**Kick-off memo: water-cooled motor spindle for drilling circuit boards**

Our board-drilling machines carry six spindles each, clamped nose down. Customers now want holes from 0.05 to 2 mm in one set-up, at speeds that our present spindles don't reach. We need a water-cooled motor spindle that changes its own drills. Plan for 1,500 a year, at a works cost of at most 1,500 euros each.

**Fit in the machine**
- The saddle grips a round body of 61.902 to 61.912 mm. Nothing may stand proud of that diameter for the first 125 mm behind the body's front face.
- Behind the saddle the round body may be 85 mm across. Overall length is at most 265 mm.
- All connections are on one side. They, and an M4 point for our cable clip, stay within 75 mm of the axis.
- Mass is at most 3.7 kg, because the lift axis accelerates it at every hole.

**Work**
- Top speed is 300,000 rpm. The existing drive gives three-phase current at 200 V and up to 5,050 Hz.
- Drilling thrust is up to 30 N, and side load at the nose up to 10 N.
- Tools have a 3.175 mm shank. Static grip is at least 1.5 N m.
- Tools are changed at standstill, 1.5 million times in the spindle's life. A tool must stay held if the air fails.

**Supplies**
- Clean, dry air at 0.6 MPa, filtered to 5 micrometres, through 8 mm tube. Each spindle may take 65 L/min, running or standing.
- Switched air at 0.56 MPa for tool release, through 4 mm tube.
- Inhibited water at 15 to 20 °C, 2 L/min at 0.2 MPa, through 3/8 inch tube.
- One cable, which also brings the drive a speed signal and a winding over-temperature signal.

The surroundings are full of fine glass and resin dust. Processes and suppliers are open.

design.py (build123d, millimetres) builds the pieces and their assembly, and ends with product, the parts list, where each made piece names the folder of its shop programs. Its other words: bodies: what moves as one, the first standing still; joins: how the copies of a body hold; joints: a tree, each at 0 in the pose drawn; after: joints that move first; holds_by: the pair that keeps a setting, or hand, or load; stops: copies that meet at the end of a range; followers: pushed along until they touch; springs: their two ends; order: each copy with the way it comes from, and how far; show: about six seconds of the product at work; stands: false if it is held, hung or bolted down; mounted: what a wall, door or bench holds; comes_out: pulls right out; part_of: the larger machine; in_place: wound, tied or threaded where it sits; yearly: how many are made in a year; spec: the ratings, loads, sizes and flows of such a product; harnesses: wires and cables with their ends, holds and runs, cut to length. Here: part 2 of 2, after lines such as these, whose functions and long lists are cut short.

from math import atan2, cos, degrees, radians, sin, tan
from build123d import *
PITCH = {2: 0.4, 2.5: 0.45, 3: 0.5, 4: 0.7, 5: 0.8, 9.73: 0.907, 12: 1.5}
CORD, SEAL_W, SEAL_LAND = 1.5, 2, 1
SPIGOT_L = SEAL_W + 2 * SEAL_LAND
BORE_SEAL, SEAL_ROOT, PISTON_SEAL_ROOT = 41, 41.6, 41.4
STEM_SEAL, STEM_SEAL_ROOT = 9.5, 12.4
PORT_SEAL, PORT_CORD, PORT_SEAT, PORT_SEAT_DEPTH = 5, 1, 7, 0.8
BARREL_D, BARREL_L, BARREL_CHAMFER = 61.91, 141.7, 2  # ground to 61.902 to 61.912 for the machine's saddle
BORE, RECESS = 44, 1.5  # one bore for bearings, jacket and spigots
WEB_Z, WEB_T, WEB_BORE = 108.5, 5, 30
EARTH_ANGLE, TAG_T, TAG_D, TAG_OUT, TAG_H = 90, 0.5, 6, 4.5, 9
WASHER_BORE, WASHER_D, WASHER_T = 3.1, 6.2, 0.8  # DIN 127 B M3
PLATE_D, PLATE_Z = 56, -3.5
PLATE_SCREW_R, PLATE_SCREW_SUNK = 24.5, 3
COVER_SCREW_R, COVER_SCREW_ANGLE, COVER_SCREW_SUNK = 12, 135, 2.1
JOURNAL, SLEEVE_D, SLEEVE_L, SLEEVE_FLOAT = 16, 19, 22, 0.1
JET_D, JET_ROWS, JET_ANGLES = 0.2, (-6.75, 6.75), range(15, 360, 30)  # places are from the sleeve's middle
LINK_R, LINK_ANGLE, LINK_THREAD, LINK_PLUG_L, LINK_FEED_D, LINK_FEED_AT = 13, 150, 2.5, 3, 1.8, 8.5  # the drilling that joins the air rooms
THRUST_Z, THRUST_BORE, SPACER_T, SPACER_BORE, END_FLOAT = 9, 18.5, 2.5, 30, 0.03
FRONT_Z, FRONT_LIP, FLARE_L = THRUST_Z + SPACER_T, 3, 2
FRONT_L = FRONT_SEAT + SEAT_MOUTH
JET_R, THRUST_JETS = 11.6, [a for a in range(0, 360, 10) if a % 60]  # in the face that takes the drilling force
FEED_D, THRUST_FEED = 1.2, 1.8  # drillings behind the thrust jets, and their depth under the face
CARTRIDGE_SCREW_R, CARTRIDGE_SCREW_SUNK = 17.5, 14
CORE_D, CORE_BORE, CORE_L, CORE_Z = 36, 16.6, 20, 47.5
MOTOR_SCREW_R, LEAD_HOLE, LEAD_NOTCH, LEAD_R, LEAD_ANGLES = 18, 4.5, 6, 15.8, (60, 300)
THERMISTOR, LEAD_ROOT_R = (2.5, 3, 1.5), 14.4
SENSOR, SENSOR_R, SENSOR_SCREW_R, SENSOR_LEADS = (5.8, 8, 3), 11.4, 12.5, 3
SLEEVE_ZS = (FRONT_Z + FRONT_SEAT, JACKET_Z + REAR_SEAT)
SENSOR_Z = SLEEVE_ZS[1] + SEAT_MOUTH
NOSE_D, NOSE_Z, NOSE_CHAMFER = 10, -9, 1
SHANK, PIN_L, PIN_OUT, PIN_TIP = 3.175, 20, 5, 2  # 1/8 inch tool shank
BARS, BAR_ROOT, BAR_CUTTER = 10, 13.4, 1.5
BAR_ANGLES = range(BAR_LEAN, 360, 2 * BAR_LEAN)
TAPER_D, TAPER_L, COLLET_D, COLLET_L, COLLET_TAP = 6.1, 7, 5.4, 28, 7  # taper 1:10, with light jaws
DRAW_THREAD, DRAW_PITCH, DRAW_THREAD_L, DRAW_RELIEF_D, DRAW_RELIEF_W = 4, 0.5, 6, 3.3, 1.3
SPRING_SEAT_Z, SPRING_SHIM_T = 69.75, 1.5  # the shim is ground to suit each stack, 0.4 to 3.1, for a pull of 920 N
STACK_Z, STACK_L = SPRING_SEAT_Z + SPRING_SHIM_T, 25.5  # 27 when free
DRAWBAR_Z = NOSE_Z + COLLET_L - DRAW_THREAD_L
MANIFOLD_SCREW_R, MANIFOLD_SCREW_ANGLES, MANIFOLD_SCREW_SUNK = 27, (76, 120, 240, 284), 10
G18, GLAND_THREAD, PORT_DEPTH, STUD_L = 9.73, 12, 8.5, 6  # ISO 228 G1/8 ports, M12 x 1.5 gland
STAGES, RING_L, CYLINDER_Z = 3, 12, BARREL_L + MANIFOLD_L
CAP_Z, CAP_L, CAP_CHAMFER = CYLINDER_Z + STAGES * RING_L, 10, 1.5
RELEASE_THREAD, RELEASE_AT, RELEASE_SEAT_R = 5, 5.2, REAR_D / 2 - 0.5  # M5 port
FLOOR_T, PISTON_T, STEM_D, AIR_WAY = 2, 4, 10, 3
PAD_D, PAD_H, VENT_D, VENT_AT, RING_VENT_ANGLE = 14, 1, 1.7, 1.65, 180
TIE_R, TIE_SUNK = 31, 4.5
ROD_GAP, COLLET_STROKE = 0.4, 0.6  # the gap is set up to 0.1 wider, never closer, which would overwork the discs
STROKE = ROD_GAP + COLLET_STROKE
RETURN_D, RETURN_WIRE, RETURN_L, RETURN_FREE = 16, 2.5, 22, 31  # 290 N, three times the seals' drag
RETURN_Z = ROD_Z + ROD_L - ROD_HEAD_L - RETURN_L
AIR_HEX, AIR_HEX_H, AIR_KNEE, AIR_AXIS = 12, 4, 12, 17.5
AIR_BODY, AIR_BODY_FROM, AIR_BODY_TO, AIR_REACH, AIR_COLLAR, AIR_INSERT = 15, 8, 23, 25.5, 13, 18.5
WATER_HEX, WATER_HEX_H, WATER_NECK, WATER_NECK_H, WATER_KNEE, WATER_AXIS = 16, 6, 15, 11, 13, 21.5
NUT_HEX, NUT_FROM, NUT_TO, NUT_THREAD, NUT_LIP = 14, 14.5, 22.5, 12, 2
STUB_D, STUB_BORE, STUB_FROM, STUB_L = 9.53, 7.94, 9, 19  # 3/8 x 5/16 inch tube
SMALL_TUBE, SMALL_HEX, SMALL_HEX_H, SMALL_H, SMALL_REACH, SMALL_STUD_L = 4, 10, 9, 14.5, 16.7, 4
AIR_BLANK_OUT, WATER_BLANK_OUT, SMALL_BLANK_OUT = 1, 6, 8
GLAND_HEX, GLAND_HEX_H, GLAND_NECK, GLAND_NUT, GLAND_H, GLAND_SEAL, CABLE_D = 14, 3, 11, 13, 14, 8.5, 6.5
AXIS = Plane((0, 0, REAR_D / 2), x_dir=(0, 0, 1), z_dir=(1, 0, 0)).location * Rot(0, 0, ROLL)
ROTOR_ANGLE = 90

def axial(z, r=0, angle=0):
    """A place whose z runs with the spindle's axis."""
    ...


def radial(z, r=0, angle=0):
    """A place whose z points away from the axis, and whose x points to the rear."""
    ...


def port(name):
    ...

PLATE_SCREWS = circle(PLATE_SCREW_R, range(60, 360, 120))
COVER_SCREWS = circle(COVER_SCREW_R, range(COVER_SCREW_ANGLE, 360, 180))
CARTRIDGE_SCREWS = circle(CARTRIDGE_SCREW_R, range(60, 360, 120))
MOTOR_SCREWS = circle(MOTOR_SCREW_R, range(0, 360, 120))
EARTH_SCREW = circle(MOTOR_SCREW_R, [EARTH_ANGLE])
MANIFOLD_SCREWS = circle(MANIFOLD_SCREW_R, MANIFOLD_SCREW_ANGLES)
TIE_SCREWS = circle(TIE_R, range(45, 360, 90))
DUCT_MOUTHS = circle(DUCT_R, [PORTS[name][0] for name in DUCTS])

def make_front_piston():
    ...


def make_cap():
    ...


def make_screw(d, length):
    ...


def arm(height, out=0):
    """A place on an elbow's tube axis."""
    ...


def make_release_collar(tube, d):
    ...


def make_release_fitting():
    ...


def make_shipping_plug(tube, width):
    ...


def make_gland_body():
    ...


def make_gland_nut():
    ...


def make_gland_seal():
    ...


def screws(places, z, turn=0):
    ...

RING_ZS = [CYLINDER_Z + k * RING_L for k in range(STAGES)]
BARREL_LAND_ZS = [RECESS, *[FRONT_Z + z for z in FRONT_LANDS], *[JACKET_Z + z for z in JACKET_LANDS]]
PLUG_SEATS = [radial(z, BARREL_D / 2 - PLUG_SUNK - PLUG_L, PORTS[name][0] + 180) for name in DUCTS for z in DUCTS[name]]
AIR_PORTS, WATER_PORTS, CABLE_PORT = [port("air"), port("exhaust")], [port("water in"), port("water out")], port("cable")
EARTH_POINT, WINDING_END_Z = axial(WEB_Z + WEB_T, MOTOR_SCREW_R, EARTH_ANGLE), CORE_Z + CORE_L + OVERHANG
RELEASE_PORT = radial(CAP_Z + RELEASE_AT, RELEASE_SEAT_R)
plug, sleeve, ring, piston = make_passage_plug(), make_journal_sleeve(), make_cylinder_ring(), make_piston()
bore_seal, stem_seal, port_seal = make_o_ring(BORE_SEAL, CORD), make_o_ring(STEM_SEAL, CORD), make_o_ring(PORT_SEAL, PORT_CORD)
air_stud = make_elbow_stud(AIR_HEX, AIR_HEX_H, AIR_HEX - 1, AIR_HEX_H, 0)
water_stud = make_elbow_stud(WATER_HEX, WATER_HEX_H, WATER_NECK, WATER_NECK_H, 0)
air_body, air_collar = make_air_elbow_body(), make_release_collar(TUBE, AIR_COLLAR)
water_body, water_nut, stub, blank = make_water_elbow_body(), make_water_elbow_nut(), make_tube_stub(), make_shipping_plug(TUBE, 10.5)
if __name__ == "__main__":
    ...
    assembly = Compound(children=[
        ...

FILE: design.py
        AXIS * axial(CYLINDER_Z - SPIGOT_L) * make_front_piston(),  # Front piston-1
        *[AXIS * axial(z - SPIGOT_L) * piston for z in RING_ZS[1:]],  # Piston
        AXIS * axial(CAP_Z) * make_cap(),  # Cap-1
        *[AXIS * axial(z + SPIGOT_L / 2) * bore_seal for z in BARREL_LAND_ZS],  # Barrel O-ring
        *[AXIS * axial(z - SPIGOT_L / 2) * bore_seal for z in [*RING_ZS, CAP_Z, BARREL_L]],  # Spigot O-ring
        *[AXIS * axial(z + FLOOR_T + STROKE + PISTON_T / 2) * bore_seal for z in RING_ZS],  # Piston O-ring
        *[AXIS * axial(z - SEAL_W / 2) * stem_seal for z in RING_ZS],  # Stem O-ring
        *[AXIS * Pos(x, y, BARREL_L + PORT_SEAT_DEPTH / 2) * port_seal for x, y in DUCT_MOUTHS],  # Port O-ring
        *[at * make_screw(2, 4) for at in screws(COVER_SCREWS, PLATE_Z + COVER_SCREW_SUNK, 180)],  # Nose plate screw
        *[at * make_screw(2.5, 8) for at in screws(PLATE_SCREWS, PLATE_Z + PLATE_SCREW_SUNK, 180)],  # Thrust plate screw
        *[at * make_screw(2, 20) for at in screws(CARTRIDGE_SCREWS, FRONT_Z + FRONT_L - CARTRIDGE_SCREW_SUNK)],  # Cartridge screw
        *[at * make_screw(3, 12) for at in screws(MOTOR_SCREWS, WEB_Z + WEB_T)],  # Jacket screw
        *[at * make_screw(3, 5) for at in screws(EARTH_SCREW, WEB_Z + WEB_T + TAG_T + WASHER_T)],  # Earth screw
        AXIS * axial(SENSOR_Z + SENSOR[2], SENSOR_SCREW_R) * make_screw(2, 6),  # Sensor screw-1
        *[at * make_screw(4, 35) for at in screws(MANIFOLD_SCREWS, CYLINDER_Z - MANIFOLD_SCREW_SUNK)],  # Manifold screw
        *[at * make_screw(4, 50) for at in screws(TIE_SCREWS, CAP_Z + CAP_L - TIE_SUNK)],  # Tie screw
        *[AXIS * at * air_stud for at in AIR_PORTS],  # Air elbow stud
        *[AXIS * at * air_body for at in AIR_PORTS],  # Air elbow body
        *[AXIS * at * arm(AIR_AXIS, AIR_REACH) * air_collar for at in AIR_PORTS],  # Air elbow collar
        *[AXIS * at * water_stud for at in WATER_PORTS],  # Water elbow stud
        *[AXIS * at * water_body for at in WATER_PORTS],  # Water elbow body
        *[AXIS * at * arm(WATER_AXIS, NUT_FROM) * water_nut for at in WATER_PORTS],  # Water elbow nut
        *[AXIS * at * arm(WATER_AXIS, STUB_FROM) * stub for at in WATER_PORTS],  # Tube stub
        *[AXIS * at * arm(AIR_AXIS, AIR_REACH + AIR_BLANK_OUT) * blank for at in AIR_PORTS],  # Shipping plug
        *[AXIS * at * arm(WATER_AXIS, STUB_FROM + STUB_L + WATER_BLANK_OUT) * blank for at in WATER_PORTS],  # Shipping plug
        AXIS * RELEASE_PORT * make_release_fitting(),  # Release fitting-1
        AXIS * RELEASE_PORT * axial(SMALL_REACH) * make_release_collar(SMALL_TUBE, SMALL_HEX - 0.5),  # Release fitting collar-1
        AXIS * RELEASE_PORT * axial(SMALL_REACH + SMALL_BLANK_OUT, 0, 90) * make_shipping_plug(SMALL_TUBE, 7.5),  # Small shipping plug-1
        AXIS * CABLE_PORT * make_gland_body(),  # Gland body-1
        AXIS * CABLE_PORT * make_gland_seal(),  # Gland seal-1
        AXIS * CABLE_PORT * make_gland_nut(),  # Gland nut-1
    ])


def point(place, z=0):
    """A point on a place's z axis, in the product's frame."""
    return list((AXIS * place * Pos(0, 0, z)).position)


def way(place):
    return list(Plane(AXIS * place).z_dir)


def copies(name, count):
    return [f"{name}-{k + 1}" for k in range(count)]


def put(names, side, travel):
    return {"put": [names] if isinstance(names, str) else names, "from": side, "travel": travel}


def thread(male, d, z0, z1, pitch=None, place=Pos()):
    return {"male": male, "d": d, "pitch": pitch or PITCH[d], "from": list((place * axial(z0)).position), "to": list((place * axial(z1)).position)}


def unit(name, material, finish, grams, *threads):
    return {"bought": name, "material": material, "finish": finish, "grams": grams, "threads": list(threads)}


FRONT, REAR = [-1, 0, 0], [1, 0, 0]
ALUMINIUM, BRONZE, STAINLESS = "aluminium 6061-T6", "bronze CuSn12", "stainless steel 420"
MADE = {
    "Barrel": ("stainless steel 304L", "polished stainless steel"),
    "Passage plug": ("stainless steel 304L", "stainless steel"),
    "Thrust plate": (BRONZE, "#dba75c polished bronze"),
    "Nose plate": ("stainless steel 303", "stainless steel"),
    **dict.fromkeys(["Front bearing", "Journal sleeve"], (BRONZE, "bronze")),
    **dict.fromkeys(["Thrust spacer", "Shaft", "Collet", "Drawbar", "Spring shim", "Push rod"], (STAINLESS, "stainless steel")),
    **dict.fromkeys(["Cage bar", "End ring half"], ("copper CuCr1Zr", "copper")),
    "Stator core": ("electrical steel NO20", "epoxy-coated steel"),
    "Winding": ("copper winding", "copper"),
    **dict.fromkeys(["Cooling jacket", "Manifold", "Lug ring", "Cylinder ring"], (ALUMINIUM, "black anodised")),
    **dict.fromkeys(["Rod guide", "Front piston", "Piston", "Cap"], (ALUMINIUM, "aluminium")),
    "Return spring": ("spring steel", "phosphated steel"),
}
AIR_ELBOW = "push-in elbow G1/8, 8 mm tube, swivelling, white, 10 bar"
WATER_ELBOW = "brass compression elbow G1/8, 3/8 inch tube, swivelling, 10 bar"
RELEASE_FITTING = "long-hexagon push-in connector M5, 4 mm tube, 10 bar"
GLAND = "short brass EMC cable gland M12 x 1.5, with screen contact, cable 3 to 6.5 mm, IP68"
PIECES = {
    **{name: {"folder": name.lower().replace(" ", "_"), "material": material, "finish": finish} for name, (material, finish) in MADE.items()},
    **{f"{name} O-ring": {"bought": f"ORING {BORE_SEAL}x{CORD}", "material": "rubber FKM"} for name in ("Barrel", "Spigot", "Piston")},
    "Sleeve O-ring": {"bought": f"ORING {SLEEVE_D}x{CORD}", "material": "rubber FKM"},  # 70 Shore A
    "Stem O-ring": {"bought": f"ORING {STEM_SEAL}x{CORD}", "material": "rubber FKM"},
    "Port O-ring": {"bought": f"ORING {PORT_SEAL}x{PORT_CORD}", "material": "rubber FKM"},
    # All screws but the earth screw go in with thread locker.
    "Nose plate screw": {"bought": "ISO4762 M2x4", "finish": "blackened steel"},
    "Thrust plate screw": {"bought": "ISO4762 M2.5x8"},
    "Cartridge screw": {"bought": "ISO4762 M2x20"},
    "Jacket screw": {"bought": "ISO4762 M3x12"},
    "Earth screw": {"bought": "ISO4762 M3x5"},
    "Sensor screw": {"bought": "ISO4762 M2x6"},
    "Manifold screw": {"bought": "ISO4762 M4x35"},
    "Tie screw": {"bought": "ISO4762 M4x50"},
    "Air way plug": {"bought": f"ISO4026 M{LINK_THREAD}x{LINK_PLUG_L}", "material": "stainless steel 304", "finish": "stainless steel"},  # A2: rust would block the jets
    "Snap ring": {**unit("flat internal snap ring SB 20, for a bore of 20, section 1.75 x 1", "spring steel", "steel", 0.8), "flexible": True},
    "Rod shim": unit("shim ring 4 x 8 x 0.5, steel, DIN 988", "steel strip, cold rolled", "steel", 0.15),
    "Disc spring stack": unit("disc spring stack DIN 2093 A, 10 x 5.2 x 0.5, 12 packs of 4, free length 27, 920 N, shot-peened, bores honed as a set",
                              "spring steel", "blackened steel", 11),
    "Tool pin": {**unit("carbide drill blank, 1/8 inch shank", "tungsten carbide", "steel", 2), "prop": True},
    "Speed sensor": unit("magnetoresistive speed sensor 5 V 10 mA, with leads", "PBT", "black plastic", 1),
    "Thermistor": unit("PTC winding thermistor 130 C, in an insulating sleeve for 2.5 kV, with leads", "epoxy", "blue plastic", 0.1),
    "Earth tag": unit("angled crimp ring terminal M3, 0.25 to 0.5 mm2, tinned brass", "brass", "tin", 0.3),
    "Lock washer": unit("spring lock washer M3, DIN 127 B, 3.1 x 6.2 x 0.8", "zinc steel", "zinc steel", 0.1),
    "Air elbow stud": unit(AIR_ELBOW, "brass", "brass", 7, thread(True, G18, 0, -STUD_L)),
    "Air elbow body": unit(AIR_ELBOW, "PBT", "white plastic", 5),
    "Air elbow collar": unit(AIR_ELBOW, "POM", "white plastic", 0.4),
    "Water elbow stud": unit(WATER_ELBOW, "brass", "brass", 19, thread(True, G18, 0, -STUD_L)),
    "Water elbow body": unit(WATER_ELBOW, "brass", "brass", 22, thread(True, NUT_THREAD, NUT_FROM - 2, NUT_TO - NUT_LIP, 1, arm(WATER_AXIS))),
    "Water elbow nut": unit(WATER_ELBOW, "brass", "brass", 4, thread(False, NUT_THREAD, 0, NUT_TO - NUT_FROM - NUT_LIP, 1)),
    "Tube stub": unit("PTFE tube 3/8 x 5/16 inch, 19 long", "PTFE", "#7f9bd8 plastic", 0.9),
    "Shipping plug": unit("blanking plug for 8 mm push-in fittings", "PP", "#d0303a plastic", 1.2),
    "Small shipping plug": unit("blanking plug for 4 mm push-in fittings", "PP", "#d0303a plastic", 0.5),
    "Release fitting": unit(RELEASE_FITTING, "brass", "nickel", 7.6, thread(True, RELEASE_THREAD, 0, -SMALL_STUD_L)),
    "Release fitting collar": unit(RELEASE_FITTING, "POM", "white plastic", 0.2),
    "Gland body": unit(GLAND, "brass", "nickel", 8, thread(True, GLAND_THREAD, 0, -STUD_L)),
    "Gland seal": unit(GLAND, "rubber", "black rubber", 0.4),
    "Gland nut": unit(GLAND, "brass", "nickel", 5),
}
PIECES["Cage bar"]["set"] = PIECES["End ring half"]["set"] = True
PIECES["Drawbar"]["threads"] = [thread(True, DRAW_THREAD, 0, DRAW_THREAD_L - DRAW_RELIEF_W, DRAW_PITCH)]
PIECES["Collet"]["threads"] = [thread(False, DRAW_THREAD, COLLET_L, COLLET_L - COLLET_TAP, DRAW_PITCH)]
CAGE = copies("Cage bar", BARS) + copies("End ring half", 4)
PLUGS = copies("Passage plug", len(PLUG_SEATS))
RINGS, PISTONS = ["Lug ring-1", *copies("Cylinder ring", 2)], ["Front piston-1", *copies("Piston", 2)]

LEAD_HOLD_Z = 127
FORK_L = 9  # from the end of the cable's jacket to where its cores part
SPLICE_Z, SPLICE_R = BARREL_L + 5, 15  # outside the barrel, where crimping pliers reach
LEADS = {  # the copy that they come with and where, the angle of their splice, wire size, amps, and each net's colour
    "motor": ("Winding-1", axial(WINDING_END_Z, LEAD_ROOT_R, LEAD_ANGLES[0]), 100, "AWG22", 3, {"U": "brown", "V": "black", "W": "grey"}),
    "thermistor": ("Thermistor-1", axial(WINDING_END_Z + THERMISTOR[2], LEAD_ROOT_R, LEAD_ANGLES[1]), -40, "AWG28", 0.002, {"PTC1": "white", "PTC2": "violet"}),
    "sensor": ("Speed sensor-1", Pos(SENSOR_R, SENSOR_LEADS, SENSOR_Z + SENSOR[2]), 5, "AWG28", 0.01, {"+5V": "red", "0V": "blue", "SPEED": "orange"}),
}
LEAD_LENGTHS = {"motor": (60, 26), "thermistor": (55, 23), "sensor": (24, 22)}
CORE_LENGTHS = {"motor": 24, "thermistor": 36, "sensor": 25}
EARTH_LENGTHS = (12, 33)
CORES = [[net, f"{name}.{pin}", f"{size} PTFE {colour}", amps]
         for name, (*_, size, amps, nets) in LEADS.items() for pin, (net, colour) in enumerate(nets.items(), 1)]
CORES.append(["PE", "earth.1", "AWG22 PTFE green-yellow", 0])


def lead(copy, place):
    return {"on": copy, "by": "lead", "at": point(place), "out": REAR, "row": way(place * Rot(0, 90, 0)), "pitch": 1.2}


def splice(name, out):
    place = axial(SPLICE_Z, SPLICE_R, LEADS[name][2])
    return {"by": "splice", "at": point(place), "along": out, "out": out}


def dab(angle, z=LEAD_HOLD_Z):
    """Silicone that holds wires to the barrel's bore."""
    return {"by": "glue", "on": "Barrel-1", "at": point(axial(z, BORE / 2 - 1.3, angle)), "along": REAR}


def pigtail(name):
    """A unit's own leads, held clear of the shaft's tail, as far as their crimp splices."""
    copy, place = LEADS[name][:2]
    angle = degrees(atan2(place.position.Y, place.position.X))
    through = [point(axial(z, LEAD_R, angle)) for z in (SLEEVE_ZS[1], WEB_Z)] if place.position.Z < SENSOR_Z else []
    return {"name": f"{name} leads", "after": "Earth screw-1", "ends": {name: lead(copy, place), "splice": splice(name, FRONT)},
            "holds": {"wall": dab(angle)},
            "runs": [[name, LEAD_LENGTHS[name][0], *through, "wall", LEAD_LENGTHS[name][1], "splice"]],
            "wires": [[net, end, end.replace(name, "splice"), wire, amps] for net, end, wire, amps in CORES if end.startswith(name)]}


CABLE = {
    "name": "Cable", "after": "Earth screw-1",
    "ends": {
        **{name: {**splice(name, REAR), "mates": f"{name} leads.splice"} for name in LEADS},
        "earth": {**lead("Earth tag-1", EARTH_POINT * Pos(0, -TAG_OUT, TAG_H)), "on": "Earth screw-1", "drawn": "Earth tag-1", "by": "ring M3", "fitted_in_place": True},
        "jacket": {"by": "strip", "at": point(CABLE_PORT, -STUD_L), "along": way(CABLE_PORT)},
        # The cable runs on 2 m to the machine's drive, which fuses it, earths both screens and trips on the thermistor
        "drive": {"by": "open", "at": point(CABLE_PORT * Pos(2.5, 0), GLAND_H + 17), "out": way(CABLE_PORT * Rot(0, 194, 0))},
    },
    "holds": {
        "wall": dab(EARTH_ANGLE, LEAD_HOLD_Z + 5),
        "fork": {"at": point(CABLE_PORT, -STUD_L - FORK_L), "along": way(CABLE_PORT)},
        "gland": {"by": "Gland seal-1", "at": point(CABLE_PORT, GLAND_H - 4), "along": way(CABLE_PORT), "after": "Gland nut-1"},
    },
    "runs": [*[[name, length, "fork"] for name, length in CORE_LENGTHS.items()], ["earth", EARTH_LENGTHS[0], "wall", EARTH_LENGTHS[1], "fork"],
             ["fork", FORK_L, "jacket"], ["jacket", 16, "gland", 21.2, "drive"]],
    "wires": [[net, end, f"jacket.{k}", wire, amps] for k, (net, end, wire, amps) in enumerate(CORES, 1)],
    "cables": [{"kind": "4x0.34 + 5x0.08 black screened hybrid cable, signal cores twisted in a screen of their own", "d": CABLE_D, "from": "jacket", "to": "drive",
                "cores": [[net, str(k), str(k), wire, amps] for k, (net, _, wire, amps) in enumerate(CORES, 1)]}],
}

product = {
    "name": "Water-cooled PCB drilling motor spindle",
    "yearly": 1500,
    "part_of": "PCB drilling machine", "stands": False, "mounted": ["Barrel-1"],
    "pieces": PIECES,
    "bodies": {
        "frame": ["Barrel-1"],
        "rotor": ["Shaft-1", *CAGE, "Spring shim-1", "Disc spring stack-1"],
        "drawbar": ["Drawbar-1", "Collet-1"],
        "tool": ["Tool pin-1"],
        "pistons": ["Push rod-1", "Rod shim-1", *PISTONS, *copies("Piston O-ring", STAGES)],  # the return spring keeps them together
    },
    "joins": [
        *[[name, "Barrel-1", "braze"] for name in PLUGS],  # with nickel filler, standing on their shoulders in the vacuum furnace
        *[[name, "Shaft-1", "braze"] for name in CAGE],  # in the vacuum furnace that hardens the shaft
        ["Stator core-1", "Cooling jacket-1", "glue"], ["Thermistor-1", "Winding-1", "glue"],
        ["Winding-1", "Stator core-1", "glue"],  # wound in and impregnated with resin
        *[[f"{kind} elbow body-{k}", f"{kind} elbow stud-{k}", "crimp"] for kind in ("Air", "Water") for k in (1, 2)],  # captive, but they swivel to aim the tube
        *[[f"Tube stub-{k}", f"Water elbow nut-{k}", "crimp"] for k in (1, 2)],  # the nut closes a ferrule on it
        *[[f"Shipping plug-{k}", f"Air elbow body-{k}", "press"] for k in (1, 2)],  # a grab ring holds it until the collar is pressed
        *[[f"Shipping plug-{k + 2}", f"Tube stub-{k}", "press"] for k in (1, 2)],
        ["Small shipping plug-1", "Release fitting-1", "press"],  # held by a grab ring too
    ],
    "joints": [
        {"name": "spindle", "type": "hinge", "on": "frame", "moves": "rotor", "at": point(axial(CORE_Z)), "axis": FRONT},
        {"name": "release", "type": "slide", "on": "frame", "moves": "pistons", "at": point(axial(CYLINDER_Z)), "axis": FRONT, "range": [0, STROKE]},
        {"name": "collet", "type": "slide", "on": "rotor", "moves": "drawbar", "at": point(axial(DRAWBAR_Z)), "axis": FRONT, "range": [0, COLLET_STROKE]},
        {"name": "tool", "type": "slide", "on": "drawbar", "moves": "tool", "at": point(axial(NOSE_Z)), "axis": FRONT, "range": [0, PIN_L],
         "after": {"release": STROKE}, "comes_out": True, "holds_by": ["Collet-1", "Tool pin-1"]},
    ],
    "stops": [
        {"joint": "release", "at": 0, "between": ["Piston-2", "Cap-1"]},
        {"joint": "release", "at": STROKE, "between": ["Front piston-1", "Lug ring-1"]},
        {"joint": "collet", "at": 0, "between": ["Collet-1", "Shaft-1"]},  # the taper, with a shank in the jaws
    ],
    "followers": [{"joint": "collet", "between": ["Drawbar-1", "Push rod-1"], "toward": -1}],
    "springs": [
        {"copy": "Disc spring stack-1", "from": ["rotor", point(axial(STACK_Z))], "to": ["drawbar", point(axial(STACK_Z + STACK_L))]},
        {"copy": "Return spring-1", "from": ["frame", point(axial(RETURN_Z))], "to": ["pistons", point(axial(RETURN_Z + RETURN_L))]},
    ],
    "harnesses": [*map(pigtail, LEADS), CABLE],
    "order": [
        {"group": "plugged barrel", "steps": [{"put": ["Barrel-1"]}, *[put(name, way(seat), 15) for name, seat in zip(PLUGS, PLUG_SEATS)]]},
        {"group": "caged shaft", "steps": [
            {"put": ["Shaft-1"]},
            *[put(f"End ring half-{k + 1}", way(radial(0, 0, ROTOR_ANGLE + k * 180)), 10) for k in range(4)],
            *[put(f"Cage bar-{k}", way(radial(0, 0, ROTOR_ANGLE + a)), 10) for k, a in enumerate(BAR_ANGLES, 1)],
        ]},
        {"group": "rotor", "steps": [  # balanced as a whole, at speed and with the pin clamped, after a hundred releases have settled the discs
            {"put": ["@caged shaft"]}, put("Spring shim-1", REAR, 35), put("Disc spring stack-1", REAR, 35),
            # A press holds the drawbar down while the collet is screwed on and the pin goes in
            put("Drawbar-1", REAR, 100), put("Collet-1", FRONT, 35), put("Tool pin-1", FRONT, 20),
        ]},
        *[{"group": f"bearing {k}", "steps": [
            {"put": [name]}, put(f"Air way plug-{k}", REAR, 15), *[put(ring, REAR, 35) for ring in copies("Sleeve O-ring", 4 * k)[-4:]],
            put(f"Journal sleeve-{k}", REAR, 35), put(f"Snap ring-{k}", REAR, 15),
        ]} for k, name in enumerate(["Front bearing-1", "Cooling jacket-1"], 1)],
        {"group": "cartridge", "steps": [
            {"put": ["@rotor"]}, put("@bearing 1", REAR, 100), put("Thrust spacer-1", FRONT, 30), put("Thrust plate-1", FRONT, 30),
            put(copies("Cartridge screw", 3), REAR, 40),  # tightened in a sleeve of the barrel's bore
            *[put(name, REAR, 110) for name in copies("Barrel O-ring", 3)],
        ]},
        {"group": "stator", "steps": [
            {"put": ["Stator core-1"]}, {"put": ["Winding-1"], "in_place": "wound"}, put("Thermistor-1", REAR, 10),
            put("@bearing 2", REAR, 45),  # the leads are threaded through the jacket first
            put("Barrel O-ring-4", FRONT, 10), put("Barrel O-ring-5", REAR, 20), put("Barrel O-ring-6", REAR, 10),
        ]},
        *[{"group": f"piston {k}", "steps": [{"put": [name]}, put(f"Piston O-ring-{k}", REAR, 10)]} for k, name in enumerate(PISTONS, 1)],
        *[{"group": f"stage {k}", "steps": [
            {"put": [name]}, put(f"Spigot O-ring-{k}", FRONT, 10), put(f"Stem O-ring-{k}", FRONT, 10), put(f"@piston {k}", REAR, 20),
        ]} for k, name in enumerate(RINGS, 1)],
        {"group": "cap", "steps": [{"put": ["Cap-1"]}, put("Spigot O-ring-4", FRONT, 10)]},
        {"group": "manifold", "steps": [{"put": ["Manifold-1"]}, put("Spigot O-ring-5", FRONT, 10)]},
        {"put": ["@plugged barrel"]},
        # Two long M3 studs through the web line the jacket up and draw it in; the screws then take their places.
        put("@stator", FRONT, 115), put(copies("Jacket screw", 3), REAR, 50),
        put("@cartridge", FRONT, 115), put(copies("Thrust plate screw", 3), FRONT, 20),
        put("Nose plate-1", FRONT, 20), put(copies("Nose plate screw", 2), FRONT, 20),
        put("Speed sensor-1", REAR, 50), put("Sensor screw-1", REAR, 55),
        put("Earth tag-1", REAR, 50), put("Lock washer-1", REAR, 50), put("Earth screw-1", REAR, 50),
        put(copies("Port O-ring", 3), REAR, 10), put("@manifold", REAR, 20), put(copies("Manifold screw", 4), REAR, 50),
        put(["Gland body-1", "Gland seal-1", "Gland nut-1"], way(CABLE_PORT), 20),
        put("Rod guide-1", REAR, 45), put("Return spring-1", REAR, 30), put("Push rod-1", REAR, 85), put("Rod shim-1", REAR, 10),
        *[put(f"@stage {k + 1}", REAR, 15) for k in range(STAGES)],
        put("@cap", REAR, 15), put(copies("Tie screw", 4), REAR, 60),  # the stack is pressed home against the return spring
        # The elbows go in along the row from the gland, so that an open-ended spanner reaches each from its free side.
        *[put([f"{kind} elbow {part}-{k}" for part in ("stud", "body", last)], way(port(name)), 40) for name, kind, last, k in [
            ("water out", "Water", "nut", 2), ("air", "Air", "collar", 1), ("water in", "Water", "nut", 1), ("exhaust", "Air", "collar", 2)]],
        put(copies("Tube stub", 2), REAR, 20), put(copies("Shipping plug", 4), REAR, 20),
        put(["Release fitting-1", "Release fitting collar-1"], way(RELEASE_PORT), 15), put("Small shipping plug-1", way(RELEASE_PORT), 20),
    ],
    "show": [
        {"move": {"release": STROKE}, "seconds": 0.5}, {"move": {"tool": PIN_L}, "seconds": 1},
        {"move": {"tool": 0}, "seconds": 1}, {"move": {"release": 0}, "seconds": 0.5},
        {"move": {"spindle": 1800}, "seconds": 3, "steady": True},
    ],
    "spec": {
        "volts": 200, "watts": 600, "rpm": 300000, "size": [240, None, None],
        "grams": 3570,
        "mates": [["Barrel-1", f"clamp diameter {BARREL_D}"], ["Collet-1", f"tool shank {SHANK}"],
                  *[["Manifold-1", "G1/8 port", point(at), way(at)] for at in AIR_PORTS + WATER_PORTS],
                  *[[f"Air elbow body-{k}", "push-in 8", point(at * arm(AIR_AXIS, AIR_REACH)), REAR] for k, at in enumerate(AIR_PORTS, 1)],
                  ["Release fitting-1", "push-in 4", point(RELEASE_PORT, SMALL_REACH), way(RELEASE_PORT)]],
        # Three pistons at 5.6 bar; the return spring and the seals leave about 2000 N of it for the discs.
        "work": [{"drive": "release", "by": "fluid", "out": "collet", "travel": COLLET_STROKE, "newtons": 1300, "rated": 2450}],
        # The air films carry 75 N of thrust and 20 N across the nose at half their gap. The 50 N is borne at standstill, on the bronze.
        # So is the release force, at most 5 MPa on the thrust plate; the drive allows it only when the speed sensor reads nought.
        # The torque is that of a jammed drill; the motor gives 0.02 N m for as long as it runs.
        "loads": [{"on": "Tool pin-1", "newtons": 75, "way": REAR}, {"on": "Shaft-1", "newtons": 50, "way": [0, 0, -1], "at": point(axial(NOSE_Z))},
                  {"on": "Shaft-1", "newtons": 2000, "way": FRONT, "at": point(axial(SPRING_SEAT_Z))},
                  {"joint": "spindle", "newton_metres": 0.11}, {"in": "Cylinder ring-1", "bar": 6}, {"in": "Barrel-1", "bar": 6}],
        "flows": [
            {"of": "water", "bar": 2, "in": point(port("water in"), 5), "out": point(port("water out"), 5), "bore": 3.5},  # with a mixed-metal corrosion inhibitor
            *[{"of": "air", "bar": 6, "in": point(port("air"), 5), "out": point(radial(z + JET_ROWS[1], LINK_R, LINK_ANGLE)), "bore": 1.5} for z in SLEEVE_ZS],
            {"of": "air", "bar": 6, "in": point(port("air"), 5), "out": point(radial(THRUST_Z - THRUST_FEED, JET_R + 1, JET_ANGLES[1])), "bore": 1},  # to one jet
            {"of": "air", "bar": 6, "in": point(RELEASE_PORT, -6), "out": point(axial(CYLINDER_Z + RING_L - SPIGOT_L - PAD_H / 2, PAD_D)), "bore": 1.5},
        ],
    },
}
